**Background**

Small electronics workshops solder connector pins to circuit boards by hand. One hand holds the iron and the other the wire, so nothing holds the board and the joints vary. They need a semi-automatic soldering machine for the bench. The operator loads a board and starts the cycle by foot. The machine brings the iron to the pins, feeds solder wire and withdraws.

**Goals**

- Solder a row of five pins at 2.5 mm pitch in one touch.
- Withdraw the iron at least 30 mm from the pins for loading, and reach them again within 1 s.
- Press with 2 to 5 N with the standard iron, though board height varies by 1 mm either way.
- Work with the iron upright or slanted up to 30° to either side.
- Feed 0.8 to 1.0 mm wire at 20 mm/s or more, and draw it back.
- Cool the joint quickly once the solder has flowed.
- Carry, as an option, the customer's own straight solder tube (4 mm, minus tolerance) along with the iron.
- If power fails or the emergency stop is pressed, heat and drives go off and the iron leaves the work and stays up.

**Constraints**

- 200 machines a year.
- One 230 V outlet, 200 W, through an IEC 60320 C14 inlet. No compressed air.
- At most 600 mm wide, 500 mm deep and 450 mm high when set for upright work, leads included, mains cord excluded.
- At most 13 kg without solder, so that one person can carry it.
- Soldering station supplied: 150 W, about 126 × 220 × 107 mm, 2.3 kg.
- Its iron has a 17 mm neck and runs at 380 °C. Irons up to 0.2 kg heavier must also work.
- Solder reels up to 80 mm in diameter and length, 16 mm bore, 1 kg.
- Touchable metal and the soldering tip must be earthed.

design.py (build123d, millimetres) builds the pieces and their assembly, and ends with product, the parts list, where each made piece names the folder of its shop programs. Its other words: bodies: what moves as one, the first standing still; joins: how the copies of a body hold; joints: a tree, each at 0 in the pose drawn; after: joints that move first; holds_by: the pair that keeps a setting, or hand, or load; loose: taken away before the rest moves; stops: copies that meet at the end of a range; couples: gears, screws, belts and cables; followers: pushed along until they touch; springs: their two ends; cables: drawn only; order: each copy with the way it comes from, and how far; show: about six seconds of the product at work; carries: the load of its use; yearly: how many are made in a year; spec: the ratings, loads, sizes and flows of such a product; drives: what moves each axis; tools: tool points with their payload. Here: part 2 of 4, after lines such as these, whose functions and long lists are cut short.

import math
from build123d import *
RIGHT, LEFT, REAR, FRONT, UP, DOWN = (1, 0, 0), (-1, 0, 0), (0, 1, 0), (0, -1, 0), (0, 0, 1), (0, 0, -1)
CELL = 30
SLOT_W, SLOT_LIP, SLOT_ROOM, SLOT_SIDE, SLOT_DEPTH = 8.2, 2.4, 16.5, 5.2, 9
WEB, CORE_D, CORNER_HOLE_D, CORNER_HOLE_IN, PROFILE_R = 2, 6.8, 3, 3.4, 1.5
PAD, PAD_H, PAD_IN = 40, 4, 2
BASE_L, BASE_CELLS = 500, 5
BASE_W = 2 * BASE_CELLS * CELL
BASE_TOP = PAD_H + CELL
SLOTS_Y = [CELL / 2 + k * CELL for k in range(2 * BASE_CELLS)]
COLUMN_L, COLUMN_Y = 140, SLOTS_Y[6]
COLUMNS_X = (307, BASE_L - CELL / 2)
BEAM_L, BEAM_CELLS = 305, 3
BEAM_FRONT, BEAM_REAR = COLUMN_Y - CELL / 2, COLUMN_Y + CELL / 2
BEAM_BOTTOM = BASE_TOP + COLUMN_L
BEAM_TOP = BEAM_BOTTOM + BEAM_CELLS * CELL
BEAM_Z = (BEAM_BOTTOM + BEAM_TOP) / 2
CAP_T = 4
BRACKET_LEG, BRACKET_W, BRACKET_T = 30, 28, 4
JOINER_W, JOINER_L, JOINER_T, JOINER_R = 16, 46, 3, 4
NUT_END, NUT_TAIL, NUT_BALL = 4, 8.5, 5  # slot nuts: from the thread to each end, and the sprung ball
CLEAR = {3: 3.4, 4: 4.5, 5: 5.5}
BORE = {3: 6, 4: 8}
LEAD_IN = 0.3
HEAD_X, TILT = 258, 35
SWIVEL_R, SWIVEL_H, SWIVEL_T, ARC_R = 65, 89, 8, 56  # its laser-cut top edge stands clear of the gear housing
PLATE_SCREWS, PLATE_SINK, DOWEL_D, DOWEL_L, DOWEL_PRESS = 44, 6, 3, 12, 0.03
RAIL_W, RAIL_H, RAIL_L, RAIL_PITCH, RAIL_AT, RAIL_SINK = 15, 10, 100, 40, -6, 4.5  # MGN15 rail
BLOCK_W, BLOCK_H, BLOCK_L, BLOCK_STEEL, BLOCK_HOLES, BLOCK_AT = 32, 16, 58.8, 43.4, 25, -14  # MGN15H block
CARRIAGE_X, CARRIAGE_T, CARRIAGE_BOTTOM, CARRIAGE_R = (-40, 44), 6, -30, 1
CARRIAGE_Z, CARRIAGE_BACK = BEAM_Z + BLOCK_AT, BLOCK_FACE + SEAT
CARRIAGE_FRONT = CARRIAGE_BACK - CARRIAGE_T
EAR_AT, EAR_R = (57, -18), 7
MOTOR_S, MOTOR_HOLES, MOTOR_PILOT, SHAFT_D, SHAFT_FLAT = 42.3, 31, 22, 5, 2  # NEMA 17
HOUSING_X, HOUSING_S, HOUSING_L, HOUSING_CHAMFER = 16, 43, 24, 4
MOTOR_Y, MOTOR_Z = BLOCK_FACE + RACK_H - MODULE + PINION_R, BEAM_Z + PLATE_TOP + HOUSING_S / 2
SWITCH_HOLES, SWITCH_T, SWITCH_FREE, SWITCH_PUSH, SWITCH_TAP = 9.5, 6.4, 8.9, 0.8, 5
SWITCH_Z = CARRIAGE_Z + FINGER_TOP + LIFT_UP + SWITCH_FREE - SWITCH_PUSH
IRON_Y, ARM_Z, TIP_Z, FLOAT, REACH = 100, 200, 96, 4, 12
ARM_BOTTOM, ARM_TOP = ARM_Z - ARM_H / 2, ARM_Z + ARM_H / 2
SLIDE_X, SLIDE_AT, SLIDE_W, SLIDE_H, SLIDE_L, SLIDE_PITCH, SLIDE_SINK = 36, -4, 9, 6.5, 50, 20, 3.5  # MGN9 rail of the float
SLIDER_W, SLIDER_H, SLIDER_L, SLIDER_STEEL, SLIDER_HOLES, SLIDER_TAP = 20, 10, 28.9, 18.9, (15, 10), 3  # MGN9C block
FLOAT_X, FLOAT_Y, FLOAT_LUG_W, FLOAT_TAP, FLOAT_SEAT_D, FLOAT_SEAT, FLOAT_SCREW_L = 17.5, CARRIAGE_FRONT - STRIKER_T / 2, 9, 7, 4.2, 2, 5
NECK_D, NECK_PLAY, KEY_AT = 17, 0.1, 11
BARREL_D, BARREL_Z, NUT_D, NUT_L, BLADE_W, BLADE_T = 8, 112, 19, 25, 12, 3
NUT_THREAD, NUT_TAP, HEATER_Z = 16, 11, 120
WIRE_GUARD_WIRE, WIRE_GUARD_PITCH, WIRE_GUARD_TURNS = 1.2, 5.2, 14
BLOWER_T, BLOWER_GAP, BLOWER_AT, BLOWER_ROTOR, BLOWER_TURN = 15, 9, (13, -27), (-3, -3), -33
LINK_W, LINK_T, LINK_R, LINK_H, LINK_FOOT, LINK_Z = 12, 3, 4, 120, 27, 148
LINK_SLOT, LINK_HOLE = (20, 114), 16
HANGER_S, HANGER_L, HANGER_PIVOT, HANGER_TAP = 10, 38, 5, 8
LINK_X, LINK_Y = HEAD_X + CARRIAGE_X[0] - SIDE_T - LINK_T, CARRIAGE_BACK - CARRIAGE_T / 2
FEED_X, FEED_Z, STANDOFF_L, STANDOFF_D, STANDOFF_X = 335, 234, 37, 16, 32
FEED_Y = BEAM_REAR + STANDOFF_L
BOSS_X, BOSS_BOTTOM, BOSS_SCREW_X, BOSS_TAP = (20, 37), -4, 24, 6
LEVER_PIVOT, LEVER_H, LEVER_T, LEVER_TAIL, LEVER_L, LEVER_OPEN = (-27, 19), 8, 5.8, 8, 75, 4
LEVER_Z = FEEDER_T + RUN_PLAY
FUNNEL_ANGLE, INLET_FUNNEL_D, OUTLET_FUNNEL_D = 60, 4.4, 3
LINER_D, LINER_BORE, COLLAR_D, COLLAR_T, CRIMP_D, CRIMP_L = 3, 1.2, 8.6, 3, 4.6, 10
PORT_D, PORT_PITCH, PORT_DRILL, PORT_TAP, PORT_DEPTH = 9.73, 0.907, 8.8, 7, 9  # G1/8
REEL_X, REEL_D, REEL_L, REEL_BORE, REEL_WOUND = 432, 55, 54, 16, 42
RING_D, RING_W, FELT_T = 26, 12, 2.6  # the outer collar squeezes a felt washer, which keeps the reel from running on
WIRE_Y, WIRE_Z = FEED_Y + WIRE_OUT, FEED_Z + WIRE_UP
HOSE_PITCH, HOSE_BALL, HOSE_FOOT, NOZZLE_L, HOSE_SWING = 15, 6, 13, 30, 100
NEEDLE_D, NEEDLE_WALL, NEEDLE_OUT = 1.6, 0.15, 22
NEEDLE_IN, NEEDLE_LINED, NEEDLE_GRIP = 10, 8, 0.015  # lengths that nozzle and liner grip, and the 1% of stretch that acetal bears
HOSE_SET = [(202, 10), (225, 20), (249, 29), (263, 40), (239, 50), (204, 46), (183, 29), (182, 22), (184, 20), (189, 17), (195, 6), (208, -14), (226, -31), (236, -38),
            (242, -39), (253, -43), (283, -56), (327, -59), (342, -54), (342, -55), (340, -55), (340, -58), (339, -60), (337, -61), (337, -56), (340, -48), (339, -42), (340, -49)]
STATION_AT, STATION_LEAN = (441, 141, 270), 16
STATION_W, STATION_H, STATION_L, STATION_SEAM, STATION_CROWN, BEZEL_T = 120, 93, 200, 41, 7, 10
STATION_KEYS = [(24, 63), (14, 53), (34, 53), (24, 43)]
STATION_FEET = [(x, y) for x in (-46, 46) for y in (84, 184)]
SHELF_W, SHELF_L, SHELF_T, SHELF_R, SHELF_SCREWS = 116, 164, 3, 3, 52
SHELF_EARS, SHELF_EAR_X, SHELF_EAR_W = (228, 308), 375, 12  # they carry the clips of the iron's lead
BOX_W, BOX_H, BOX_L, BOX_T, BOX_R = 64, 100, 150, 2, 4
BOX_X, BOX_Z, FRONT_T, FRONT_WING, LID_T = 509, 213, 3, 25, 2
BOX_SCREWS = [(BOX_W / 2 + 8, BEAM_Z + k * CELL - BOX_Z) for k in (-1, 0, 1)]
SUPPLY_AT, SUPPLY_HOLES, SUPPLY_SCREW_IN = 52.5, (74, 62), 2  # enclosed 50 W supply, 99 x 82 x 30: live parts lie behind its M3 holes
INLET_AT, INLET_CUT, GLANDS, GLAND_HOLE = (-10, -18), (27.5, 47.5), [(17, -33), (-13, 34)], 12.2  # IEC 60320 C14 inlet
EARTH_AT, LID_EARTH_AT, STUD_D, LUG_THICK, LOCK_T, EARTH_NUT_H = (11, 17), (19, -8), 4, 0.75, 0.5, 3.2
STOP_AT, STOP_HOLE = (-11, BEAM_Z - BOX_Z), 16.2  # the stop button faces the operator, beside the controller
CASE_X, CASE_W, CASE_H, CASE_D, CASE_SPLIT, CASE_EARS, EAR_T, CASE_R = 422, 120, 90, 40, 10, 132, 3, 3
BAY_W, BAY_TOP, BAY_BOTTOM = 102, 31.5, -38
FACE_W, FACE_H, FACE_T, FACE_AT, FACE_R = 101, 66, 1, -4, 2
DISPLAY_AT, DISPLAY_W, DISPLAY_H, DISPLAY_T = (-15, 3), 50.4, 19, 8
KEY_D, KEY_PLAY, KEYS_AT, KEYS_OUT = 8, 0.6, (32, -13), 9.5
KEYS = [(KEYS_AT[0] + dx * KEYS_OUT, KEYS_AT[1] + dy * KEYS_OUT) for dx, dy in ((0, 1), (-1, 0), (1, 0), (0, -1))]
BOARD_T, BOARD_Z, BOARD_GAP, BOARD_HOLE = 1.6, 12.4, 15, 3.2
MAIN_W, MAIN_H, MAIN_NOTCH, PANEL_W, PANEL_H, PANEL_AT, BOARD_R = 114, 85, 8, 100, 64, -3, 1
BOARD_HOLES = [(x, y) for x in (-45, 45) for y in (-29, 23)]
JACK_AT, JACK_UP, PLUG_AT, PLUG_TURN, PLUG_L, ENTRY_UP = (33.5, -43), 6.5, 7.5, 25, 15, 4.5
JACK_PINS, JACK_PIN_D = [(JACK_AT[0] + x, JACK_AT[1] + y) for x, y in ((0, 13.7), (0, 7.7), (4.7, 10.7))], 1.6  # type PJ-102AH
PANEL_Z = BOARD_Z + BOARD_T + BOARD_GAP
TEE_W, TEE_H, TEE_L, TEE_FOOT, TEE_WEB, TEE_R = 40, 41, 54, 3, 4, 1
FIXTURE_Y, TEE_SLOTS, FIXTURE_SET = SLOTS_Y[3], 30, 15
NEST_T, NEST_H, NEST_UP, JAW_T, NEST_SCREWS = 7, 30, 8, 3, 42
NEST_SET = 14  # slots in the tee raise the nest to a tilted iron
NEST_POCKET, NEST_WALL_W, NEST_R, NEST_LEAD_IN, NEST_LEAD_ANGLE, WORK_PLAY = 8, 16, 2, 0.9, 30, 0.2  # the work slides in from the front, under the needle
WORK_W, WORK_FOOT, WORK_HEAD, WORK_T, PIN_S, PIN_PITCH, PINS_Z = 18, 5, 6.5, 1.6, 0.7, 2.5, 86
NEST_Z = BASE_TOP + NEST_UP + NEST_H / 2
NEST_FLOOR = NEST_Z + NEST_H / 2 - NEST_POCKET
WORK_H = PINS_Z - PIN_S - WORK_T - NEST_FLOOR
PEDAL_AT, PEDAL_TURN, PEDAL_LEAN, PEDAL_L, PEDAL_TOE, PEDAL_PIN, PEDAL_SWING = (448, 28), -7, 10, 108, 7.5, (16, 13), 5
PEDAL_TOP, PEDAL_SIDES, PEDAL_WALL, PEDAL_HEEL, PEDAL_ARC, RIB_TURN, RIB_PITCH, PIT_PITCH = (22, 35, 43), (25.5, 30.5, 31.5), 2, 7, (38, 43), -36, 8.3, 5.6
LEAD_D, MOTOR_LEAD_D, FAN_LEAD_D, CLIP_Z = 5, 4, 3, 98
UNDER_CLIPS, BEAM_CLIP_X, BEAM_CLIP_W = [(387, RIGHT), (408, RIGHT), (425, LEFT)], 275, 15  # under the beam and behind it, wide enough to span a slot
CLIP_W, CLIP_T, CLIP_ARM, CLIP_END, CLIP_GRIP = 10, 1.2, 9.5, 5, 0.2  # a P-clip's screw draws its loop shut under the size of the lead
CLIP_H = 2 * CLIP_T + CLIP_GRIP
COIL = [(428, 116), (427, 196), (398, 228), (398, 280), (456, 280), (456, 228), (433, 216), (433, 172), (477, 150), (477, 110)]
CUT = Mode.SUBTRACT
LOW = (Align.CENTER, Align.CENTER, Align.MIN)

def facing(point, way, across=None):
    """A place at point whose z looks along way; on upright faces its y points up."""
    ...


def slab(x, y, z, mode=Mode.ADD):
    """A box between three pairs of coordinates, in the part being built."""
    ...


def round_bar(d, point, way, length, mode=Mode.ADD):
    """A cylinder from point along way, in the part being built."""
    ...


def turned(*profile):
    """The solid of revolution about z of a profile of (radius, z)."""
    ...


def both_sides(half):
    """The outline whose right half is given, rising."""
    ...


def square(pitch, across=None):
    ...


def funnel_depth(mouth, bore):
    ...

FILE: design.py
# ======== Controller
def make_face_plate():
    with BuildPart() as part:
        with BuildSketch():
            with Locations((0, FACE_AT)):
                RectangleRounded(FACE_W, FACE_H, FACE_R)
            with Locations(DISPLAY_AT):
                Rectangle(DISPLAY_W + KEY_PLAY, DISPLAY_H + KEY_PLAY, mode=CUT)
            with Locations(*KEYS):
                Circle((KEY_D + KEY_PLAY) / 2, mode=CUT)
        extrude(amount=FACE_T)
    return part.part


def make_main_board():
    with BuildPart() as part:
        with BuildSketch() as plan:
            Rectangle(MAIN_W, MAIN_H)
            with GridLocations(MAIN_W, MAIN_H, 2, 2):
                Rectangle(2 * MAIN_NOTCH, 2 * MAIN_NOTCH, mode=CUT)
            fillet(plan.vertices(), BOARD_R)
            with Locations(*JACK_PINS):
                Circle(JACK_PIN_D / 2, mode=CUT)
            with Locations(*BOARD_HOLES):
                Circle(BOARD_HOLE / 2, mode=CUT)
        extrude(amount=BOARD_T)
    return part.part


def make_panel_board():
    with BuildPart() as part:
        with BuildSketch():
            with Locations((0, PANEL_AT)):
                RectangleRounded(PANEL_W, PANEL_H, BOARD_R)
            with Locations(*BOARD_HOLES):
                Circle(BOARD_HOLE / 2, mode=CUT)
        extrude(amount=BOARD_T)
    return part.part


# ======== Fixture
def tee_section():
    with BuildSketch() as section:
        Polygon(*both_sides([(TEE_W / 2, 0), (TEE_W / 2, TEE_FOOT), (TEE_WEB / 2, TEE_FOOT), (TEE_WEB / 2, TEE_H)]), align=None)
        fillet([v for v in section.vertices() if abs(v.X) < TEE_WEB and v.Y < TEE_H - 1], TEE_R)
    return section.sketch


def make_fixture_tee():
    section = Plane.XZ * tee_section()
    with BuildPart() as part:
        extrude(section, TEE_L / 2, both=True)
        with BuildSketch():
            with GridLocations(TEE_SLOTS, 0, 2, 1):
                SlotOverall(2 * FIXTURE_SET + 4, CLEAR[4], rotation=90)
        extrude(amount=TEE_FOOT, mode=CUT)
        with BuildSketch(Plane.YZ):
            with Locations((0, NEST_Z - BASE_TOP + NEST_SET / 2)), GridLocations(NEST_SCREWS, 0, 2, 1):
                SlotOverall(NEST_SET + 3, CLEAR[3], rotation=90)
        extrude(amount=TEE_WEB, both=True, mode=CUT)
    return part.part


NEST_AT, NEST_BACK = FIXTURE_Y - IRON_Y, NEST_T - WORK_FOOT - WORK_PLAY
NEST_RAMP = NEST_LEAD_IN / math.tan(math.radians(NEST_LEAD_ANGLE))


def make_fixture_jaw():
    with BuildPart() as part:
        with BuildSketch():
            RectangleRounded(TEE_L, NEST_H, CARRIAGE_R)
            with GridLocations(NEST_SCREWS, 0, 2, 1):
                Circle(CLEAR[3] / 2, mode=CUT)
        extrude(amount=JAW_T)
        with BuildSketch(Plane.XZ):
            Polygon((TEE_L / 2 - NEST_RAMP, 0), (TEE_L / 2, 0), (TEE_L / 2, NEST_LEAD_IN), align=None)
        extrude(amount=NEST_H, both=True, mode=CUT)
    return part.part


def nest_plan():
    """Its high wall backs the work, and bars the head of a socket that is turned round."""
    with BuildSketch() as plan:
        RectangleRounded(TEE_L, NEST_H, CARRIAGE_R)
        with Locations((NEST_AT, 0)):
            Rectangle(NEST_WALL_W, NEST_FLOOR + WORK_H - WORK_PLAY - NEST_Z, align=(Align.CENTER, Align.MIN))
        fillet([v for v in plan.vertices() if abs(v.X - NEST_AT) < NEST_WALL_W], NEST_R + 0.5)
    return plan.sketch


def nest_pocket(over=0):
    """The channel of the work, open to the front and upward; over runs it out that far."""
    stop, floor = NEST_AT - WORK_W / 2, NEST_FLOOR - NEST_Z
    with BuildSketch() as plan:
        with Locations((stop, floor)):
            Rectangle(TEE_L / 2 - stop + over, WORK_H + over, align=(Align.MIN, Align.MIN))
        fillet(plan.vertices().sort_by_distance((stop, floor))[0], NEST_R + 0.5)
    return plan.sketch


def make_fixture_nest():
    plan, pocket = nest_plan(), Pos(0, 0, NEST_BACK) * nest_pocket()
    with BuildPart() as part:
        extrude(plan, NEST_T)
        with GridLocations(NEST_SCREWS, 0, 2, 1):
            Hole(CLEAR[3] / 2)
        extrude(pocket, NEST_T, mode=CUT)
        with BuildSketch(Plane.XZ.offset(NEST_Z - NEST_FLOOR)):
            Polygon((TEE_L / 2 - NEST_RAMP, NEST_BACK), (TEE_L / 2, NEST_BACK - NEST_LEAD_IN), (TEE_L / 2, NEST_BACK), align=None)
        extrude(amount=-NEST_POCKET, mode=CUT)
    return part.part


# ======== Standard parts
def screw(d, length, head, socket=None):
    """A screw whose head, a profile of (radius, z), bears at z = 0; socket is its hexagon across flats."""
    top = max(z for _, z in head)
    with BuildPart() as part:
        add(turned((0, -length), (0.38 * d, -length), (d / 2, 0.12 * d - length), *head, (0, top)))
        with BuildSketch(Plane.XY.offset(top)):
            if socket:
                RegularPolygon(socket / 2, 6, major_radius=False)
            else:
                Rectangle(d, d / 4)
                Rectangle(d / 4, d)
        extrude(amount=-0.4 * d, mode=CUT)
    return part.part


def make_cap_screw(d, length):  # ISO 4762
    r, key = {3: (2.75, 2.5), 4: (3.5, 3), 5: (4.25, 4)}[d]
    return screw(d, length, [(d / 2, 0), (r, 0), (r, 0.9 * d), (r - 0.1 * d, d)], key)


def make_button_screw(d, length):  # ISO 7380
    r, key = {3: (2.85, 2), 4: (3.8, 2.5), 5: (4.75, 3)}[d]
    return screw(d, length, [(d / 2, 0), (r, 0), (r, 0.08 * d), (0.8 * r, 0.32 * d), (0.45 * r, 0.55 * d)], key)


def make_sunk_screw(d, length):  # ISO 10642
    return screw(d, length, [(d / 2, -0.62 * d), (1.12 * d, 0)], {3: 2, 4: 2.5}[d])


def make_pan_screw(d, length):  # ISO 7045, and tapping screws
    r = {2: 2, 2.9: 2.75, 3: 2.8, 4: 4}[d]
    return screw(d, length, [(d / 2, 0), (r, 0), (r, 0.45 * d), (0.6 * r, 0.8 * d)])


def make_set_screw(d, length):  # ISO 4026
    return screw(d, length, [(d / 2, 0)], d / 2)


def make_thumb_screw(d, length, collar=0):  # DIN 653, with a collar DIN 464
    head = [(d / 2, 0), (d, 0), (d, collar)] if collar else [(d / 2, 0)]
    top = collar + {3: 2.5, 4: 3.5, 5: 4}[d]
    return turned((0, -length), (0.38 * d, -length), (d / 2, 0.12 * d - length), *head, (2 * d - 0.4, collar), (2 * d, collar + 0.4), (2 * d, top - 0.4), (2 * d - 0.4, top), (0, top))


def make_shoulder_screw():  # 4 x 6, M3 x 5
    return screw(3, 5, [(1.5, 0), (2, 0), (2, 6), (3.5, 6), (3.5, 9)], 2)


def make_nut(d, across, height):
    with BuildPart() as part:
        with BuildSketch():
            RegularPolygon(across / 2, 6, major_radius=False)
            Circle(d / 2, mode=CUT)
        extrude(amount=height)
    return part.part


def make_slot_nut(d):  # for slot 8; it bears under the lips at z = 0, the slot runs along x, and its sprung ball on the slot's floor keeps it where it is put
    with BuildPart() as part:
        with BuildSketch(Plane.YZ.offset(-NUT_END)):
            Polygon(*both_sides([(6.2, -4.2), (8, -2.4), (8, 0), (3.9, 0), (3.9, 1.5)]), align=None)
        extrude(amount=NUT_END + NUT_TAIL)
        with Locations((NUT_TAIL - NUT_BALL / 2 - 0.5, 0, SLOT_LIP - SLOT_DEPTH + NUT_BALL / 2)):
            Sphere(NUT_BALL / 2)
        Hole(d / 2)
    return part.part


def make_clinch_stud(length):  # its flush head is at z = 0
    return turned((0, 0), (STUD_D / 2, 0), (STUD_D / 2, length - 0.48), (0.38 * STUD_D, length), (0, length))


def make_lever_grip():  # a hexagon standoff M4 x 30 + 8
    with BuildPart() as part:
        add(make_nut(4, 7, 30))
        round_bar(4, (0, 0, -8), UP, 30)
    return part.part


def make_dowel():
    return turned((0, 0), (DOWEL_D / 2 - LEAD_IN, 0), (DOWEL_D / 2, LEAD_IN), (DOWEL_D / 2, DOWEL_L - LEAD_IN), (DOWEL_D / 2 - LEAD_IN, DOWEL_L), (0, DOWEL_L))


def make_ring_terminal(d):
    with BuildPart() as part:
        Cylinder(d, LUG_THICK, align=LOW)
        slab((0, 9), (-1.6, 1.6), (0, LUG_THICK))
        round_bar(4, (7.5, 0, 2), RIGHT, 9.5)
        round_bar(2.2, (9, 0, 2), RIGHT, 9, CUT)
        Hole(d / 2 + 0.15)
    return part.part


# ======== Bought units
def make_corner_bracket():
    with BuildPart() as part:
        with BuildSketch(Plane.XZ):
            Polygon((0, 0), (BRACKET_LEG, 0), (BRACKET_LEG, BRACKET_T + 1), (BRACKET_T + 1, BRACKET_LEG), (0, BRACKET_LEG), align=None)
        extrude(amount=BRACKET_W / 2, both=True)
        slab((BRACKET_T, BRACKET_LEG), (3 - BRACKET_W / 2, BRACKET_W / 2 - 3), (BRACKET_T, BRACKET_LEG), CUT)
        round_bar(CLEAR[5], (CELL / 2, 0, 0), UP, BRACKET_T, CUT)
        round_bar(CLEAR[5], (0, 0, CELL / 2), RIGHT, BRACKET_T, CUT)
    return part.part


def make_end_cap():
    with BuildPart() as part:
        with BuildSketch():
            RectangleRounded(CELL, BEAM_CELLS * CELL, PROFILE_R)
        extrude(amount=CAP_T)
        fillet(part.edges().group_by(Axis.Z)[-1], 1)
        for y in (-CELL, CELL):
            round_bar(CORE_D + 0.2, (0, y, 0), DOWN, 8)  # hollow pegs with crush ribs, pressed into the profile's cores; drawn smooth
            round_bar(CORE_D - 2, (0, y, 0), DOWN, 8, CUT)
    return part.part


def make_foot_pad():
    with BuildPart() as part:
        with BuildSketch():
            RectangleRounded(PAD, PAD, 2)
        extrude(amount=PAD_H)
    return part.part


def rail_bar(length, play):
    w, waist = RAIL_W / 2 + play, 6.3 + play
    with BuildPart() as part:
        with BuildSketch(Plane.XZ):
            Polygon(*both_sides([(w, -play), (w, 4.5), (waist, 5.8), (waist, 6.8), (w, 8), (w, 9.5 + play), (w - 0.5, RAIL_H + play)]), align=None)
        extrude(amount=length / 2, both=True)
    return part.part


def make_rail():
    with BuildPart() as part:
        add(rail_bar(RAIL_L, 0))
        with Locations((0, 0, RAIL_H)), GridLocations(0, RAIL_PITCH, 1, 3):
            CounterBoreHole(3.5 / 2, BORE[3] / 2, RAIL_SINK)
    return part.part


def wiper_screws():
    """The two screws that hold a wiper, whose outer face is at y = 1."""
    with BuildPart() as part:
        for x in (-11.5, 11.5):
            round_bar(1.6, (x, -1.5, 11), REAR, 2.5)
            round_bar(3, (x, 0, 11), REAR, 1)
    return part.part


def make_rail_block():
    screws = Pos(0, BLOCK_L / 2 - 1) * wiper_screws()
    with BuildPart() as part:
        slab((-BLOCK_W / 2, BLOCK_W / 2), (-BLOCK_STEEL / 2, BLOCK_STEEL / 2), (4, BLOCK_H))
        slab((0.5 - BLOCK_W / 2, BLOCK_W / 2 - 0.5), (2 - BLOCK_L / 2, BLOCK_L / 2 - 2), (4, BLOCK_H - 0.5))
        add(rail_bar(BLOCK_L, 0.1), mode=CUT)
        add([screws, Rot(0, 0, 180) * screws])
        with Locations((0, 0, BLOCK_H)), GridLocations(BLOCK_HOLES, BLOCK_HOLES, 2, 2):
            Hole(3 / 2, 4)
    return part.part


def make_rail_wiper():
    with BuildPart() as part:
        slab((0.5 - BLOCK_W / 2, BLOCK_W / 2 - 0.5), (-1, 1), (4, BLOCK_H - 0.5))
        add([rail_bar(4, 0.1), wiper_screws()], mode=CUT)
    return part.part


def slide_bar(length, play):
    w, waist = SLIDE_W / 2 + play, 3.7 + play
    with BuildPart() as part:
        with BuildSketch(Plane.XZ):
            Polygon(*both_sides([(w, -play), (w, 3.4), (waist, 4.2), (waist, 4.8), (w, 5.6), (w, SLIDE_H + play)]), align=None)
        extrude(amount=length / 2, both=True)
    return part.part


def make_float_rail():
    with BuildPart() as part:
        add(slide_bar(SLIDE_L, 0))
        with Locations((0, 0, SLIDE_H)), GridLocations(0, SLIDE_PITCH, 1, 3):
            CounterBoreHole(3.5 / 2, BORE[3] / 2, SLIDE_SINK)
    return part.part


def make_float_block():
    with BuildPart() as part:
        slab((-SLIDER_W / 2, SLIDER_W / 2), (-SLIDER_STEEL / 2, SLIDER_STEEL / 2), (2, SLIDER_H))
        slab((0.3 - SLIDER_W / 2, SLIDER_W / 2 - 0.3), (-SLIDER_L / 2, SLIDER_L / 2), (2, SLIDER_H - 0.4))
        add(slide_bar(SLIDER_L, 0.1), mode=CUT)
        with Locations((0, 0, SLIDER_H)), GridLocations(*SLIDER_HOLES, 2, 2):
            Hole(3 / 2, SLIDER_TAP)
    return part.part


def make_motor(length, front, rear):  # NEMA 17; the flange is at z = 0
    with BuildPart() as part:
        for z0, z1, corner, inset in ((-front, 0, 4, 0), (rear - length, -front, 5.5, 0.4), (-length, rear - length, 4, 0)):
            with BuildSketch(Plane.XY.offset(z0)) as plan:
                Rectangle(MOTOR_S - 2 * inset, MOTOR_S - 2 * inset)
                chamfer(plan.vertices(), corner)
            extrude(amount=z1 - z0)
        Cylinder(MOTOR_PILOT / 2, 2, align=LOW)
        round_bar(SHAFT_D + 0.1, (0, 0, -length), UP, length + 2, CUT)
        round_bar(8.5, (0, 0, -length), UP, 2.5, CUT)
        round_bar(26.4, (0, 0, 7 - length), UP, length - 14, CUT)
        slab((-5, 5), (-MOTOR_S / 2 - 1.2, 0.5 - MOTOR_S / 2), (-length, 7 - length))  # grommet of the four leads
        with GridLocations(MOTOR_HOLES, MOTOR_HOLES, 2, 2):
            Hole(3 / 2, 4.5)
            with Locations((0, 0, -length)):
                Cylinder(3, 2.4, align=LOW, mode=CUT)
    return part.part


def make_rotor(length, shaft):
    with BuildPart() as part:
        round_bar(SHAFT_D, (0, 0, 1.5 - length), UP, length + shaft - 1.5)
        round_bar(26, (0, 0, 7.1 - length), UP, length - 14.2)
        slab((SHAFT_FLAT, SHAFT_D), (-SHAFT_D, SHAFT_D), (shaft - 15, shaft), CUT)
    return part.part


def make_motor_bolt():
    return screw(2.4, 0.4, [(1.2, 0), (2.8, 0), (2.8, 1.2), (2, 2)])


def make_home_switch():  # 20 x 10 x 6.4; the plunger points to +y
    with BuildPart() as part:
        slab((-9.9, 9.9), (-2.9, 7.3), (0, SWITCH_T))
        with GridLocations(SWITCH_HOLES, 0, 2, 1):
            Hole(2.35 / 2)
        round_bar(2.1, (-2.5, 7.3, SWITCH_T / 2), FRONT, 2.4, CUT)
        for x in (-8, 0.8, 8):
            slab((x - 0.25, x + 0.25), (-9.3, -2.9), (1.6, 4.8))
    return part.part


def make_home_plunger():
    return turned((0, -2.8), (1, -2.8), (1, -0.3), (0.7, 0), (0, 0))


GRIP_Z, BARREL_TOP = ARM_TOP + REACH, ARM_BOTTOM - NUT_TAP


def make_iron_grip():  # z counts from the top of the barrel nut; its thread is M16 x 1
    z = GRIP_Z - ARM_BOTTOM
    return turned((0, 1 - NUT_TAP), (NUT_THREAD / 2, 1 - NUT_TAP), (NUT_THREAD / 2, 1), (NECK_D / 2, 1.5), (NECK_D / 2, z), (9.5, z), (11.2, z + 2), (11.2, z + 4.5), (9.2, z + 6.5), (9, z + 22), (8.3, z + 38), (0, z + 38))


def make_iron_body():
    return turned((0, 0), (7.3, 0), (7.3, 39), (0, 39))


def make_iron_cap():
    return turned((0, 0), (7.5, 0), (7.5, 14), (6.7, 15), (0, 15))


def make_iron_relief():
    ribs = [(5.4 - 0.12 * k - drop, 3 * k + up) for k in range(10) for drop, up in ((0, 0), (0, 1.9), (0.9, 1.9), (0.9, 3))]
    return turned((2.8, 0), *ribs, (2.8, 30))


def make_iron_heater():  # the sensor in its end bears on the floor of the tip's bore
    top = BARREL_TOP + 1 - HEATER_Z
    return turned((0, 0), (2.25, 0), (2.25, 38), (3, 38), (3, top), (0, top))


def make_barrel_nut():  # it passes over the blade, and draws barrel and tip home onto the heater
    ribs = [(NUT_D / 2 - drop, 3 * k + up + 1) for k in range(6) for drop, up in ((0, 0), (0, 2), (0.6, 2), (0.6, 3))]
    bore, seat = (BLADE_W + 1) / 2, NUT_L - NUT_TAP - 1
    return turned((bore, 0), (NUT_D / 2 - 1, 0), *ribs, (NUT_D / 2, 19), (NUT_D / 2, NUT_L), (NUT_THREAD / 2, NUT_L), (NUT_THREAD / 2, seat), (bore, seat))


def make_barrel_guard():  # a wire coil, wound tight on the barrel nut, keeps fingers off the hot barrel
    with BuildPart() as part:
        with BuildLine() as path:
            Helix(WIRE_GUARD_PITCH, WIRE_GUARD_PITCH * WIRE_GUARD_TURNS, (NUT_D + WIRE_GUARD_WIRE) / 2 - 0.03)
        with BuildSketch(Plane(path.line @ 0, z_dir=path.line % 0)):
            Circle(WIRE_GUARD_WIRE / 2)
        sweep(path=path.line, is_frenet=True)
    return part.part


def make_barrel():  # its lip is rolled under the tip's shoulder
    top, spigot = BARREL_TOP - BARREL_Z, (BLADE_W + 0.8) / 2
    return turned((2.7, 1), (BARREL_D / 2, 1), (BARREL_D / 2, top - 4), (spigot, top - 4), (spigot, top - 1), (7.5, top - 1), (7.5, top), (3.35, top), (3.35, 2), (2.7, 2))


def make_tip():  # a blade as wide as the row of pins
    blade = BARREL_Z - TIP_Z
    with BuildPart() as part:
        with BuildSketch(Plane.XZ):
            Polygon(*both_sides([(1, 0), (BLADE_T / 2, 1.5), (BLADE_T / 2, blade - 3), (2.2, blade)]), align=None)
        extrude(amount=BLADE_W / 2, both=True)
        round_bar(5.2, (0, 0, blade), UP, 2)
        round_bar(6.6, (0, 0, blade + 2), UP, 24)
        round_bar(4.6, (0, 0, HEATER_Z - TIP_Z), UP, 20, CUT)
    return part.part


BLOWER_EAR = Vector(-BLOWER_AT[0], -BLOWER_AT[1]).rotate(Axis.Z, -BLOWER_TURN)
BLOWER_HUB = Vector(*BLOWER_ROTOR).rotate(Axis.Z, -BLOWER_TURN)


def make_blower():  # 50 x 15; the outlet looks toward -y
    with BuildPart() as part:
        with BuildSketch():
            Circle(26)
            with Locations((-16, -16)):
                Rectangle(20, 32)
        extrude(amount=BLOWER_T)
        round_bar(7.5, BLOWER_EAR, UP, BLOWER_T)
        slab((BLOWER_EAR.X - 3, BLOWER_EAR.X * 0.7), (BLOWER_EAR.Y * 0.7, BLOWER_EAR.Y + 1), (0, BLOWER_T))
        round_bar(7.5, -BLOWER_EAR * 0.95, UP, BLOWER_T)
        for ear in (BLOWER_EAR, -BLOWER_EAR * 0.98):
            round_bar(4.3, ear, UP, BLOWER_T, CUT)
        round_bar(49.6, (0, 0, 1.2), UP, BLOWER_T - 2.4, CUT)
        slab((-24.8, -7.2), (-32, 0), (1.2, BLOWER_T - 1.2), CUT)
        round_bar(32, BLOWER_HUB + (0, 0, 2), UP, BLOWER_T, CUT)
        round_bar(8, BLOWER_HUB + (0, 0, 1), UP, 9)
    return part.part


def make_impeller():
    with BuildPart() as part:
        add(turned((4.05, 1.8), (19.5, 1.8), (19.5, 2.6), (12, 2.6), (12, 13), (11, 14), (0, 14), (0, 10.1), (4.05, 10.1)))
        with Locations((0, 0, 2.6)), PolarLocations(17.8, 19):
            Box(3, 0.7, 10.5, align=LOW)
    return part.part


def hose_socket():
    return [(HOSE_BALL * math.cos(math.radians(a)), HOSE_BALL * math.sin(math.radians(a))) for a in (58, 20, -19.5)]


def make_hose_link():
    ball = [((HOSE_BALL - 0.05) * math.cos(math.radians(a)), HOSE_PITCH + (HOSE_BALL - 0.05) * math.sin(math.radians(a))) for a in (-47, 0, 50)]
    inner = hose_socket()
    with BuildPart() as part:
        with BuildSketch(Plane.XZ):
            with BuildLine():
                ThreePointArc(*inner)
                Polyline(inner[2], (7.6, inner[2][1]), (8, -1), (7.8, 1.5), ball[0])
                ThreePointArc(*ball)
                Polyline(ball[2], (inner[0][0], ball[2][1]), inner[0])
            make_face()
        revolve(axis=Axis.Z)
    return part.part


def make_hose_nozzle():
    inner, seat = hose_socket(), NOZZLE_L - NEEDLE_IN
    with BuildPart() as part:
        with BuildSketch(Plane.XZ):
            with BuildLine():
                ThreePointArc(*inner)
                Polyline(inner[2], (7.6, inner[2][1]), (8, -1), (8, 2))
                ThreePointArc((8, 2), (5.8, 6.5), (4.7, 12))
                Polyline((4.7, 12), (3.4, NOZZLE_L - 1), (2.6, NOZZLE_L), ((NEEDLE_D - NEEDLE_GRIP) / 2, NOZZLE_L), ((NEEDLE_D - NEEDLE_GRIP) / 2, seat), (LINER_D / 2 + 0.1, seat), inner[0])
            make_face()
        revolve(axis=Axis.Z)
    return part.part


def make_hose_foot():  # G1/8; it seats at z = 0
    with BuildPart() as part:
        add(make_nut(6.35, 14, 4))
        round_bar(PORT_D, (0, 0, 0), DOWN, PORT_TAP - 1)
        round_bar(8, (0, 0, 0), UP, HOSE_FOOT)
        with Locations((0, 0, HOSE_FOOT)):
            Sphere(HOSE_BALL - 0.05)
        Hole(6.35 / 2)
    return part.part


def make_liner_collar():  # crimped on the liner; its flange lies between the outlet guide and the hose's foot
    mouth = OUTLET_FUNNEL_D
    return turned((mouth / 2, -COLLAR_T), (COLLAR_D / 2, -COLLAR_T), (COLLAR_D / 2, 0), (CRIMP_D / 2, 0), (CRIMP_D / 2, CRIMP_L), (LINER_D / 2, CRIMP_L), (LINER_D / 2, 0), (LINER_BORE / 2, 0),
                  (LINER_BORE / 2, funnel_depth(mouth, LINER_BORE) - COLLAR_T))


def make_liner():  # it follows the hose from the collar to the nozzle's seat, and is stretched over the needle
    seat = NOZZLE_L - NEEDLE_IN
    places = [COLLAR.inverse() * place for place in (COLLAR * Pos(0, 0, CRIMP_L), *[link * Pos(0, 0, HOSE_PITCH / 2) for link in HOSE_LINKS], NOZZLE * Pos(0, 0, seat - NEEDLE_LINED))]
    points, ways = [place.position for place in places], [Plane(place).z_dir for place in places]
    with BuildPart() as part:
        with BuildLine() as path:
            Line((0, 0, 0), points[0])
            Spline(*points, tangents=ways)
            Line(points[-1], points[-1] + ways[-1] * NEEDLE_LINED)
        with BuildSketch():
            Circle(LINER_D / 2)
            Circle(LINER_BORE / 2, mode=CUT)
        sweep(path=path.wire())
        round_bar(NEEDLE_D - NEEDLE_GRIP, points[-1] + ways[-1] * 0.01, ways[-1], NEEDLE_LINED, CUT)
    return part.part


FACE = facing((0, 0, 0), Vector(FRONT).rotate(Axis.X, -STATION_LEAN))


def crowned(width, bottom, top, span, rise, radius):
    """The station's outline: a rounded rectangle with an arc on top."""
    r = (span**2 / 4 + rise**2) / (2 * rise)
    with BuildSketch() as outline:
        with Locations((0, top + rise - r)):
            Circle(r)
        with Locations((0, top - 1)):
            Rectangle(span, 2 * rise, align=(Align.CENTER, Align.MIN), mode=Mode.INTERSECT)
        with Locations((0, (top + bottom) / 2)):
            RectangleRounded(width, top - bottom, radius)
    return outline.sketch


def make_station_shell(upper):
    section = Plane.XZ * (crowned(STATION_W, 0, STATION_H, 80, STATION_CROWN, 3) - crowned(STATION_W - 4, 2, STATION_H - 2, 76, STATION_CROWN - 0.3, 1))
    with BuildPart() as part:
        extrude(section, STATION_L, dir=REAR)
        split(bisect_by=Plane(FACE).offset(-BEZEL_T), keep=Keep.BOTTOM)
        split(bisect_by=Plane.XY.offset(STATION_SEAM), keep=Keep.TOP if upper else Keep.BOTTOM)
        for side in (-1, 1):
            slab((side * (STATION_W / 2 - 1.2), side * STATION_W), (0, STATION_L), (STATION_SEAM - 1.5, STATION_SEAM + 1.5), CUT)
            for x in (47, 53):
                slab((side * x, side * (x + 1.5)), (0, STATION_L), (STATION_H - 0.7, STATION_H + 1), CUT)
        if not upper:
            for x, y in (*STATION_FEET, (-50, 40), (50, 40)):
                round_bar(16, (x, y, BEAM_TOP + SHELF_T - STATION_AT[2]), UP, 8 if y > 50 else 4)
            for x, y in STATION_FEET:
                round_bar(4, (x, y, BEAM_TOP + SHELF_T - STATION_AT[2]), UP, 6.5, CUT)
    return part.part


BEZEL_SCREWS = [(x, y) for x in (-57.5, 57.5) for y in (6.5, 95.5)]


def make_station_bezel():
    outline, recess = crowned(126, 0, 102, 80, 6.5, 5), crowned(107, 9, 93, 72, 5.5, 2)
    with BuildPart() as part:
        extrude(outline, -BEZEL_T)
        chamfer(part.faces().sort_by(Axis.Z)[-1].edges(), 1.2)
        extrude(recess, -2.5, mode=CUT)
        slab((-50, 50), (13, 89), (-BEZEL_T, 0), CUT)
        with Locations(*BEZEL_SCREWS):
            Hole(3, 2.4)
    return part.part


def make_station_face():
    outline = crowned(106.6, 9.2, 92.8, 71.6, 5.5, 2)
    with BuildPart() as part:
        extrude(outline, 1)
        slab((-44, -9), (43, 62), (0, 1), CUT)
        with Locations(*STATION_KEYS):
            Hole(KEY_D / 2 + 0.2)
        with Locations((38, 41)):
            Hole(1.6)
    return part.part


def make_digits(width, height, thickness, count):
    """A seven-segment display, its segments sunk in its face."""
    w, h = 0.26 * height, 0.33 * height
    with BuildPart() as part:
        Box(width, height, thickness, align=LOW)
        with Locations((0, 0, thickness)), GridLocations(0.94 * width / count, 0, count, 1):
            with GridLocations(0, h, 1, 3):
                Box(w, 1.2, 0.3, mode=CUT)
            with GridLocations(w + 1.8, h, 2, 2):
                Box(1.2, h - 1.4, 0.3, mode=CUT)
    return part.part


def make_key(height):  # a tact switch with a round cap
    with BuildPart() as part:
        Box(6, 6, 3.5, align=LOW)
        add(turned((0, 3.5), (1.7, 3.5), (1.7, 4.5), (KEY_D / 2, 4.5), (KEY_D / 2, height - 0.7), (KEY_D / 2 - 1, height), (0, height)))
    return part.part


def make_station_display_board():
    with BuildPart() as part:
        slab((-50, 50), (30, 75), (-BEZEL_T, 1.6 - BEZEL_T))
    return part.part


def make_station_rear():
    outline = Plane.XZ * crowned(STATION_W + 1, -0.5, STATION_H + 0.5, 80, STATION_CROWN, 3)
    with BuildPart() as part:
        extrude(outline, 2, dir=REAR)
        for x, z, d, hole in ((-25, 20, 15, 5.6), (35, 20, 13, 6)):  # six-pin plug of the iron, grip of the mains lead
            round_bar(d, (x, 2, z), REAR, 16)
            round_bar(hole, (x, 8, z), REAR, 10, CUT)
        slab((5, 26), (2, 6), (55, 70))  # rocker switch
    return part.part


def make_earth_post():
    return turned((0, 0), (5, 0), (5, 6), (2, 6), (2, 8), (4, 8), (4, 14), (0, 14))


def make_station_transformer():
    with BuildPart() as part:
        slab((-38, 38), (-20, 20), (0, 64))
        slab((-24, 24), (-34, 34), (12, 52))
    return part.part


def make_station_power_board():  # with its capacitor, rectifier, fuse and heat sink
    with BuildPart() as part:
        slab((-38, 38), (-30, 30), (4, 5.6))
        with GridLocations(66, 50, 2, 2):
            Cylinder(3, 4, align=LOW)
        round_bar(22, (-20, 12, 5.6), UP, 36)
        slab((-30, -10), (-12, -7), (5.6, 22))
        round_bar(5, (-30, -20, 8), RIGHT, 20)
        slab((5, 9), (-22, 22), (5.6, 42))
        for y in range(-22, 23, 7):
            slab((9, 28), (y, y + 2), (5.6, 42))
    return part.part


def case_shell(low, high):
    """The case's walls and corner posts between two heights."""
    with BuildPart() as part:
        with BuildSketch(Plane.XY.offset(low)):
            Rectangle(CASE_W, CASE_H)
            Rectangle(CASE_W - 4, CASE_H - 4, mode=CUT)
            with GridLocations(CASE_W - 9, CASE_H - 9, 2, 2):
                Rectangle(9, 9)
            RectangleRounded(CASE_W, CASE_H, CASE_R, mode=Mode.INTERSECT)
        extrude(amount=high - low)
    return part.part


def make_case_base():
    with BuildPart() as part:
        with BuildSketch():
            RectangleRounded(CASE_EARS + 12, CASE_H, CASE_R)
        extrude(amount=EAR_T)
        slab((2 - CASE_W / 2, CASE_W / 2 - 2), (2 - CASE_H / 2, CASE_H / 2 - 2), (2, EAR_T), CUT)
        add(case_shell(0, CASE_SPLIT))
        with Locations((0, 0, CASE_SPLIT)), GridLocations(CASE_W - 9, CASE_H - 9, 2, 2):
            Hole(2.3 / 2, 8.5)
        with Locations(*BOARD_HOLES):
            Cylinder(3.75, BOARD_Z, align=LOW)
            with Locations((0, 0, BOARD_Z)):
                Hole(3 / 2, 6)
        with GridLocations(CASE_EARS, 2 * CELL, 2, 2):
            Hole(CLEAR[4] / 2)
    return part.part


def make_case_cover():
    x, y, bay = CASE_W / 2, CASE_H / 2, BAY_W / 2
    with BuildPart() as part:
        add(case_shell(CASE_SPLIT, CASE_D))
        slab((2 - x, x - 2), (2 - y, y - 2), (CASE_D - 2, CASE_D))
        for side, step, low in ((1, BAY_TOP, 23), (-1, BAY_BOTTOM, 26)):  # the bays of knobs and terminals, and of the plugs, are open down to the board
            slab((-bay - 2, bay + 2), (step - side * 1.8, side * y), (low, CASE_D))
            slab((-bay, bay), (step, side * y), (CASE_SPLIT, CASE_D), CUT)
        with Locations((0, 0, CASE_D)), GridLocations(CASE_W - 9, CASE_H - 9, 2, 2):
            CounterBoreHole(3.2 / 2, 5.8 / 2, CASE_D - CASE_SPLIT - 6)
        slab((2 - FACE_W / 2, FACE_W / 2 - 2), (FACE_AT + 3 - FACE_H / 2, FACE_AT + FACE_H / 2 - 3), (CASE_D - 2, CASE_D), CUT)
        with BuildSketch(Plane.XY.offset(CASE_D)):
            with Locations((0, FACE_AT)):
                RectangleRounded(FACE_W + 0.4, FACE_H + 0.4, FACE_R)
        extrude(amount=-FACE_T, mode=CUT)
        for side in (-1, 1):
            slab((side * (x - 0.5), side * x), (-38, 38), (13, 33), CUT)
            for z in (17, 23, 29):
                for low, high in ((-35, -2), (2, 35)):
                    slab((side * (x - 2), side * x), (low, high), (z - 1.2, z + 1.2), CUT)
    return part.part


def make_board_standoff():
    with BuildPart() as part:
        add(make_nut(3, 5.5, BOARD_GAP))
        round_bar(3, (0, 0, -6), UP, BOARD_GAP - 1)
    return part.part


def make_board_header():  # a socket on the main board and eight pins on the panel board, drawn as one
    with BuildPart() as part:
        Box(20.4, 2.5, 8.5, align=LOW)
        with Locations((0, 0, BOARD_GAP - 2.5)):
            Box(20.4, 2.5, 2.5, align=LOW)
        with GridLocations(2.54, 0, 8, 1):
            Box(0.64, 0.64, BOARD_GAP, align=LOW)
    return part.part

def make_trimmer():  # type 3386P, with its knob
    with BuildPart() as part:
        Box(9.5, 9.5, 4.8, align=LOW)
        add(turned((0, 4.8), (2, 4.8), (2, 8), (5, 8), (4.6, 15.5), (3.8, 16.5), (0, 16.5)))
        slab((-0.5, 0.5), (0, 5), (16, 17), CUT)
    return part.part


def make_jog_button():  # a tact switch 6 x 6 x 13
    with BuildPart() as part:
        Box(6, 6, 3.5, align=LOW)
        Cylinder(3.5 / 2, 13, align=LOW)
    return part.part


def make_terminal_block():  # MKDS 1,5, six ways at 5.0; the wires enter from +y
    with BuildPart() as part:
        with BuildSketch(Plane.YZ):
            Polygon((-5.2, 0), (4.6, 0), (4.6, 8), (2.6, 13.8), (-2.3, 13.8), (-5.2, 9), align=None)
        extrude(amount=15, both=True)
        for k in range(6):
            round_bar(3.4, (5 * k - 12.5, 0, 13.8), DOWN, 2.5, CUT)
            round_bar(3, (5 * k - 12.5, 4.6, ENTRY_UP), FRONT, 6, CUT)
    return part.part


PLUG_WAY = Vector(LEFT).rotate(Axis.Y, -PLUG_TURN)


def make_driver():  # an A4988 carrier on its two rows of pins, with a finned heat sink on the chip
    with BuildPart() as part:
        with GridLocations(0, 12.7, 1, 2):
            Box(20.3, 2.5, 2.5, align=LOW)
        slab((-10.15, 10.15), (-7.6, 7.6), (2.5, 4.1))
        slab((-2.5, 2.5), (-2.5, 2.5), (4.1, 5))
        slab((-4.5, 4.5), (-4.5, 4.5), (5, 6.5))
        with Locations((0, 0, 6.5)), GridLocations(2, 0, 5, 1):
            Box(1, 9, 5, align=LOW)
    return part.part


def make_supply_jack():  # a 5.5 x 2.1 socket whose mouth is at y = 0, drawn as one with its angled plug
    knee = (0, -PLUG_AT, JACK_UP)
    with BuildPart() as part:
        slab((-4.5, 4.5), (0, 14.5), (0, 11))
        round_bar(10, (0, 0, JACK_UP), FRONT, PLUG_AT + 5.5)
        round_bar(9, knee, PLUG_WAY, PLUG_L - 5)
        round_bar(6.5, knee, PLUG_WAY, PLUG_L)
    return part.part


def make_socket(poles):  # JST XH, lying, drawn as one with its keyed plug
    half = 1.25 * poles + 1.2
    with BuildPart() as part:
        slab((-half, half), (-9.2, 2.3), (0, 6.1))
        slab((0.9 - half, half - 0.9), (-14, -9.2), (0.8, 5.3))
        slab((-1, 1), (-14, -9.2), (5.3, 6.1))
    return part.part


def make_supply():  # 99 x 82 x 30; the terminals are at +x
    with BuildPart() as part:
        slab((-49.5, 32.5), (-41, 41), (0, 30))
        slab((32.5, 49.5), (-41, 41), (0, SUPPLY_SCREW_IN))
        slab((32.5, 47.5), (-38.75, 10.25), (0, 17))
        for k in range(6):
            slab((32.5, 47.5), (9.5 * k - 38.75, 9.5 * k - 37.25), (17, 25))
        for k in range(5):
            round_bar(6.6, (41, 9.5 * k - 33.25, 17), UP, 1.5)
        with Locations((-8.5, 0, 30)), GridLocations(12, 12, 6, 6):
            Hole(3, 2)
        with GridLocations(*SUPPLY_HOLES, 2, 2):
            Cylinder(3 / 2, 3.5, align=LOW, mode=CUT)
    return part.part


def make_inlet():  # IEC 60320 C14 with fuse drawer and switch; the panel's outside is at z = 0
    with BuildPart() as part:
        with BuildSketch():
            RectangleRounded(31, 51.5, 2)
        extrude(amount=3)
        with BuildSketch():
            RectangleRounded(INLET_CUT[0] - 0.4, INLET_CUT[1] - 0.4, 2.3)
        extrude(amount=-24)
        with BuildSketch(Plane.XY.offset(3)):
            Polygon(*both_sides([(12.3, -21.8), (12.3, -10.2), (7.3, -5.2)]), align=None)
        extrude(amount=-16.5, mode=CUT)
        with Locations((-7, -15.5, -14), (7, -15.5, -14), (0, -11.5, -14)):
            Box(2, 4, 15.5, align=LOW)
        with Locations((0, -11.5, -32), (-4, 17.5, -32), (4, 17.5, -32)):
            Box(0.8, 4.8, 8, align=LOW)
        slab((-12, 12), (-3.7, 4.3), (3, 4))
        slab((-9.6, 9.6), (7.5, 20.5), (3, 6))
        for side in (-1, 1):
            with BuildSketch(Plane.XZ):
                Polygon((side * 13, -LID_T), (side * 14.4, -LID_T), (side * 13, -8), align=None)
            extrude(amount=4, both=True)
    return part.part


def make_stop_body():  # 16 mm; the panel's outside is at z = 0
    with BuildPart() as part:
        add(turned((0, -10), (8, -10), (8, 0), (10, 0), (10, 5), (5.05, 5), (5.05, -6), (0, -6)))
        round_bar(14.5, (0, 0, -10), DOWN, 18)
        with Locations((0, 0, -34)), GridLocations(9, 0, 2, 1):
            Box(0.5, 2.8, 6, align=LOW)
    return part.part


def make_stop_head():
    return turned((0, -2), (5, -2), (5, 11), (13, 13), (15, 15), (15, 20), (11, 24), (0, 25))


def make_gland():  # M12; it seats on the panel at z = 0
    with BuildPart() as part:
        add(make_nut(6, 15, 5))
        add(turned((3, -7), (6, -7), (6, 0), (6.2, 7), (7.5, 7), (7.5, 16), (5.5, 21), (3, 21)))
    return part.part


def make_reel():
    r, core = REEL_D / 2, REEL_WOUND / 2
    return turned((REEL_BORE / 2, 0), (r, 0), (r, 2.5), (core, 2.5), (core, REEL_L - 2.5), (r, REEL_L - 2.5), (r, REEL_L), (REEL_BORE / 2, REEL_L))


def make_work_board():
    with BuildPart() as part:
        slab((-2, 7), (-WORK_W / 2 - 1, WORK_W / 2 + 1), (WORK_H, WORK_H + WORK_T))
    return part.part


def make_work_socket():
    with BuildPart() as part:
        slab((-WORK_FOOT, 0), (-WORK_W / 2, WORK_W / 2), (0, WORK_H))
        fillet(part.edges().filter_by(Axis.X).group_by(Axis.Z)[0], 3)
        slab((-WORK_HEAD, 0), (-WORK_W / 2, WORK_W / 2), (NEST_POCKET + 0.5, WORK_H))
        with Locations((-WORK_HEAD, 0, WORK_H - 3.5)), GridLocations(0, PIN_PITCH, 1, 5):
            Box(4, 1.3, 5, mode=CUT)
    return part.part


def make_work_pins():  # one of the five tails: it rises from the socket and lies on its pad
    with BuildPart() as part:
        slab((-3.5, PIN_S - 3.5), (-PIN_S / 2, PIN_S / 2), (WORK_H, WORK_H + WORK_T))
        slab((-3.5, 5.5), (-PIN_S / 2, PIN_S / 2), (WORK_H + WORK_T, WORK_H + WORK_T + PIN_S))
    return part.part


def pedal_plan(inset, heel=0):
    toe, waist, rear = [(half - inset, y) for half, y in zip(PEDAL_SIDES, (inset, PEDAL_L / 2, PEDAL_L + heel - inset))]
    with BuildSketch() as plan:
        with BuildLine():
            for side in (-1, 1):
                ThreePointArc(*[(side * x, y) for x, y in (toe, waist, rear)])
            for x, y in (toe, rear):
                Line((-x, y), (x, y))
        make_face()
        fillet(plan.vertices(), 7 - inset)
    return plan.sketch


def pedal_side(drop):
    """What lies under the treadle's arched top, lowered by drop."""
    arch = [(y, z - drop) for y, z in zip((-1, PEDAL_L / 2 - 6, PEDAL_L + 1), PEDAL_TOP)]
    with BuildPart() as part:
        with BuildSketch(Plane.YZ):
            with BuildLine():
                ThreePointArc(*arch)
                Polyline(arch[2], (PEDAL_L + 1, 0), (-1, 0), arch[0])
            make_face()
        extrude(amount=40, both=True)
    return part.part


def make_pedal_base():
    plan = pedal_plan(0, PEDAL_HEEL)
    with BuildPart() as part:
        extrude(plan, 3)
        round_bar(11, (0, 5.5 - PEDAL_TOE, 0), UP, 3)
        with Locations((0, 4 - PEDAL_TOE, 3), *[(side * (PEDAL_SIDES[2] - 5.5), PEDAL_L + PEDAL_HEEL - 4.5, 3) for side in (-1, 1)]):
            Hole(2)
        slab((-24, 24), (PEDAL_PIN[0] - 5, PEDAL_PIN[0] + 5), (3, PEDAL_PIN[1] + 4))
        round_bar(4, (-28, PEDAL_PIN[0], PEDAL_PIN[1]), RIGHT, 56, CUT)
        slab((-25, 25), (40, PEDAL_L - 8), (3, 18))  # housing of switch and return spring
        round_bar(LEAD_D + 0.2, (-14, PEDAL_L, 7), FRONT, 20, CUT)
    return part.part


def pedal_tread():
    """Slanted grooves behind an arc, and rows of pits before it."""
    margin, (ends, crown) = pedal_plan(3), PEDAL_ARC
    radius = (PEDAL_SIDES[1] ** 2 + (crown - ends) ** 2) / (2 * (crown - ends))
    with BuildSketch() as tread:
        with Locations(Location((0, 3 * PEDAL_L / 4), RIB_TURN)), GridLocations(RIB_PITCH, 0, 9, 1):
            Rectangle(1.4, 1.5 * PEDAL_L)
        with Locations((0, crown - radius)):
            Circle(radius + 3, mode=CUT)
            Circle(radius + 0.5)
            Circle(radius - 0.5, mode=CUT)
        add(margin, mode=Mode.INTERSECT)
        with Locations((0, ends / 2 + 2)), GridLocations(PIT_PITCH, PIT_PITCH, 8, 6):
            Rectangle(1.8, 1.8, rotation=45)
    return tread.sketch


def make_pedal_treadle():
    outside, inside, tread = pedal_plan(0), pedal_plan(PEDAL_WALL), pedal_tread()
    with BuildPart() as room:
        extrude(inside, 50)
        add(pedal_side(PEDAL_WALL), mode=Mode.INTERSECT)
    with BuildPart() as grooves:
        extrude(tread, 50, dir=UP)
        add(pedal_side(0.7), mode=CUT)
    with BuildPart() as part:
        extrude(outside, 50)
        add(pedal_side(0), mode=Mode.INTERSECT)
        with BuildSketch(Plane.YZ):
            Polygon((-1, 0), (PEDAL_L + 1, 0), (PEDAL_L + 1, 11.45), (PEDAL_PIN[0], 3.3), (-1, 3.3), align=None)
        extrude(amount=40, both=True, mode=CUT)
        add([room.part, grooves.part], mode=CUT)
        round_bar(4.2, (-40, PEDAL_PIN[0], PEDAL_PIN[1]), RIGHT, 80, CUT)
        slab((-18, -10), (PEDAL_L - 3, PEDAL_L + 1), (0, 19), CUT)
    return part.part


def make_pedal_pin():
    return turned((0, -29), (3, -29), (3, -28.2), (2, -28.2), (2, 28.2), (3, 28.2), (3, 29), (0, 29))


def make_lead_coil():
    with BuildPart() as part:
        with BuildLine() as path:
            FilletPolyline(*[(x - COIL[0][0], y - COIL[0][1]) for x, y in COIL], radius=12, close=True)
        with BuildSketch(Plane(path.wire() @ 0, z_dir=path.wire() % 0)):
            Circle(LEAD_D / 2)
        sweep(path=path.wire())
    return part.part


def make_cable_tie():
    with BuildPart() as part:
        with BuildSketch(Plane.XZ):
            RectangleRounded(13.2, 3 * LEAD_D + 1, 2)
            RectangleRounded(11.2, 3 * LEAD_D, 1, mode=CUT)
        extrude(amount=1.3, both=True)
        slab((-2.5, 2.5), (-2.5, 2.5), (1.5 * LEAD_D + 0.2, 1.5 * LEAD_D + 4))
        slab((2.5, 20), (-1.3, 1.3), (1.5 * LEAD_D + 2, 1.5 * LEAD_D + 3))
    return part.part


def clip_axis(d):
    """Where a P-clip holds a lead of that diameter; its screw is on the origin."""
    return -CLIP_ARM, CLIP_T + (d - CLIP_GRIP) / 2


def make_cable_clip(d, width=CLIP_W):
    with BuildPart() as part:
        with BuildSketch(Plane.XZ):
            with Locations(clip_axis(d)):
                Circle(clip_axis(d)[1])
            with Locations((-CLIP_ARM, 0)):
                Rectangle(CLIP_ARM + CLIP_END, CLIP_H, align=(Align.MIN, Align.MIN))
            with Locations(clip_axis(d)):
                Circle((d - CLIP_GRIP) / 2, mode=CUT)
            with Locations((-CLIP_ARM, CLIP_T)):
                Rectangle(CLIP_ARM + CLIP_END, CLIP_GRIP, align=(Align.MIN, Align.MIN), mode=CUT)
        extrude(amount=width / 2, both=True)
        Hole(CLEAR[4] / 2)
    return part.part


def make_cable_saddle():
    with BuildPart() as part:
        Box(12, 12, 1.5, align=LOW)
        slab((-2.5, 2.5), (-3, 3), (1.5, 5))
        round_bar(3.2, (-3, 0, 2.8), RIGHT, 6, CUT)
    return part.part


# ======== Places
def front(x, y, z):
    return facing((x, y, z), FRONT)


def head(u, y, v):
    return front(HEAD_X + u, y, BEAM_Z + v)


def carriage(u, y, v):
    return front(HEAD_X + u, y, CARRIAGE_Z + v)


def iron(z):
    return Pos(HEAD_X, IRON_Y, z)


def in_slot(point, way, along):
    """The place of a slot nut under a point on a profile's face."""
    return facing(point, way, along) * Pos(0, 0, -SLOT_LIP)


LIFT = facing((HEAD_X + HOUSING_X, MOTOR_Y, MOTOR_Z), RIGHT)
FEEDER = facing((FEED_X, FEED_Y, FEED_Z), REAR)
LEVER = FEEDER * Pos(*LEVER_PIVOT, LEVER_Z)
BOX = facing((BOX_X, BEAM_REAR + FRONT_T, BOX_Z), REAR)
LID, STOP, SUPPLY = BOX * Pos(0, 0, BOX_L + LID_T), BOX * facing((*STOP_AT, -FRONT_T), DOWN), BOX * facing((BOX_W / 2 - BOX_T, 0, SUPPLY_AT), LEFT, UP)
CASE = front(CASE_X, BEAM_FRONT, BEAM_Z)
MAIN, PANEL = CASE * Pos(0, 0, BOARD_Z + BOARD_T), CASE * Pos(0, 0, PANEL_Z + BOARD_T)
STATION = Pos(*STATION_AT)
SWITCH = facing((HEAD_X + HOUSING_X + HOUSING_L / 2, MOTOR_Y - HOUSING_S / 2, SWITCH_Z), FRONT, LEFT)
BLOWER = carriage(EAR_AT[0] + BLOWER_AT[0], CARRIAGE_FRONT - BLOWER_GAP, EAR_AT[1] + BLOWER_AT[1]) * Rot(0, 0, BLOWER_TURN)
PEDAL = Pos(*PEDAL_AT, BASE_TOP) * Rot(0, 0, PEDAL_TURN) * Rot(PEDAL_LEAN, 0, 0) * Pos(0, PEDAL_TOE, 0)
SIDE = facing((HEAD_X + CARRIAGE_X[0], LINK_Y, CARRIAGE_Z), LEFT)
HANGER = Pos(LINK_X + LINK_HOLE, LINK_Y, LINK_Z - HANGER_L)
EARTHS = [facing((240, BEAM_REAR, BEAM_Z + CELL), REAR, UP), facing((BASE_L - CELL, BASE_W, PAD_H + CELL / 2), REAR, RIGHT)]  # on beam and base
# The inlet's earth lies first on the stud inside the lid, under a nut of its own; supply and station follow. The frame's lead has a second stud outside.
INNER_STUD, OUTER_STUD, FIRST_NUT_TOP = BOX * facing((*EARTH_AT, BOX_L), DOWN), LID * Pos(LID_EARTH_AT), LOCK_T + LUG_THICK + EARTH_NUT_H
BOX_EARTHS = [INNER_STUD * Location((0, 0, z), turn) for z, turn in ((LOCK_T, 180), (FIRST_NUT_TOP, 90), (FIRST_NUT_TOP + LUG_THICK, -90))] + [OUTER_STUD * Pos(0, 0, LOCK_T)]
EARTH_WASHERS = [INNER_STUD, INNER_STUD * Pos(0, 0, FIRST_NUT_TOP + 2 * LUG_THICK), OUTER_STUD]
EARTH_NUTS = [washer * Pos(0, 0, LOCK_T + lug) for washer, lug in zip(EARTH_WASHERS, (LUG_THICK, 0, LUG_THICK))]
SADDLE = LIFT * Pos(0, 6, HOUSING_L)
CLIP = facing((COLUMNS_X[1] - CELL / 2, COLUMN_Y, CLIP_Z), LEFT)
SHELF_CLIPS = [Pos(SHELF_EAR_X, y, BEAM_TOP + SHELF_T) for y in SHELF_EARS]
BEAM_CLIPS = [*[facing((x, COLUMN_Y, BEAM_BOTTOM), DOWN, across) for x, across in UNDER_CLIPS], facing((BEAM_CLIP_X, BEAM_REAR, BEAM_Z + CELL), REAR)]
FAN_CLIP = CASE * Pos(-CASE_EARS / 2, -CELL, EAR_T)
REEL = facing((REEL_X, WIRE_Y - REEL_L / 2, BEAM_Z), REAR, DOWN)
RINGS = [REEL * Pos(0, 0, z) for z in (-RING_W, REEL_L + FELT_T)]
NEST = facing((HEAD_X - TEE_WEB / 2, FIXTURE_Y, NEST_Z), LEFT)
WORK = Pos(HEAD_X - TEE_WEB / 2 - NEST_BACK - WORK_PLAY / 2, IRON_Y, NEST_FLOOR)
FLOAT_FOOT = Vector(HEAD_X + FLOAT_X, FLOAT_Y, ARM_BOTTOM + FLOAT_SCREW_L)

HOSE = [facing((FEED_X - BOSS_X[1] - HOSE_FOOT, WIRE_Y, WIRE_Z), LEFT)]
for count, (heading, rise) in enumerate(HOSE_SET):
    HOSE.append(facing((HOSE[-1] * Pos(0, 0, HOSE_PITCH if count else 0)).position, Vector(RIGHT).rotate(Axis.Y, -rise).rotate(Axis.Z, heading)))
HOSE_LINKS, NOZZLE = HOSE[1:-1], HOSE[-1]
COLLAR = facing((FEED_X - BOSS_X[1] + PORT_DEPTH - COLLAR_T, WIRE_Y, WIRE_Z), LEFT)

# Corner brackets: the corner, the way along base or beam, the way along the column
BRACKETS = [((x + way[0] * CELL / 2, COLUMN_Y + way[1] * CELL / 2, z), way, up) for x, inward in zip(COLUMNS_X, (RIGHT, LEFT)) for z, way, up in ((BASE_TOP, inward, UP), (BASE_TOP, REAR, UP), (BEAM_BOTTOM, inward, DOWN))]
BRACKET_SEATS = [(Vector(corner) + Vector(a) * CELL / 2, b, along) for corner, way, up in BRACKETS for a, b, along in ((way, up, RIGHT), (up, way, UP))]
JOINERS_X = (JOINER_W / 2 + 1, BASE_L - JOINER_W / 2 - 1)
JOINER_SEATS = [(x, y, BASE_TOP) for x in JOINERS_X for y in SLOTS_Y[4:6]]
HEAD_SEATS = [(HEAD_X + u, BEAM_FRONT, BEAM_Z) for u in (0, -ARC_R, ARC_R)]
CASE_SEATS = [(CASE_X + x, BEAM_FRONT, BEAM_Z + y) for x, y in square(CASE_EARS, 2 * CELL)]
SHELF_SEATS = [(STATION_AT[0] + side * SHELF_SCREWS / 2, COLUMN_Y, BEAM_TOP) for side in (-1, 1)]
BOX_SEATS = [(BOX_X - x, BEAM_REAR, BOX_Z + y) for x, y in BOX_SCREWS]
FEEDER_SEATS = [(FEED_X + side * STANDOFF_X, BEAM_REAR, BEAM_Z) for side in (-1, 1)]
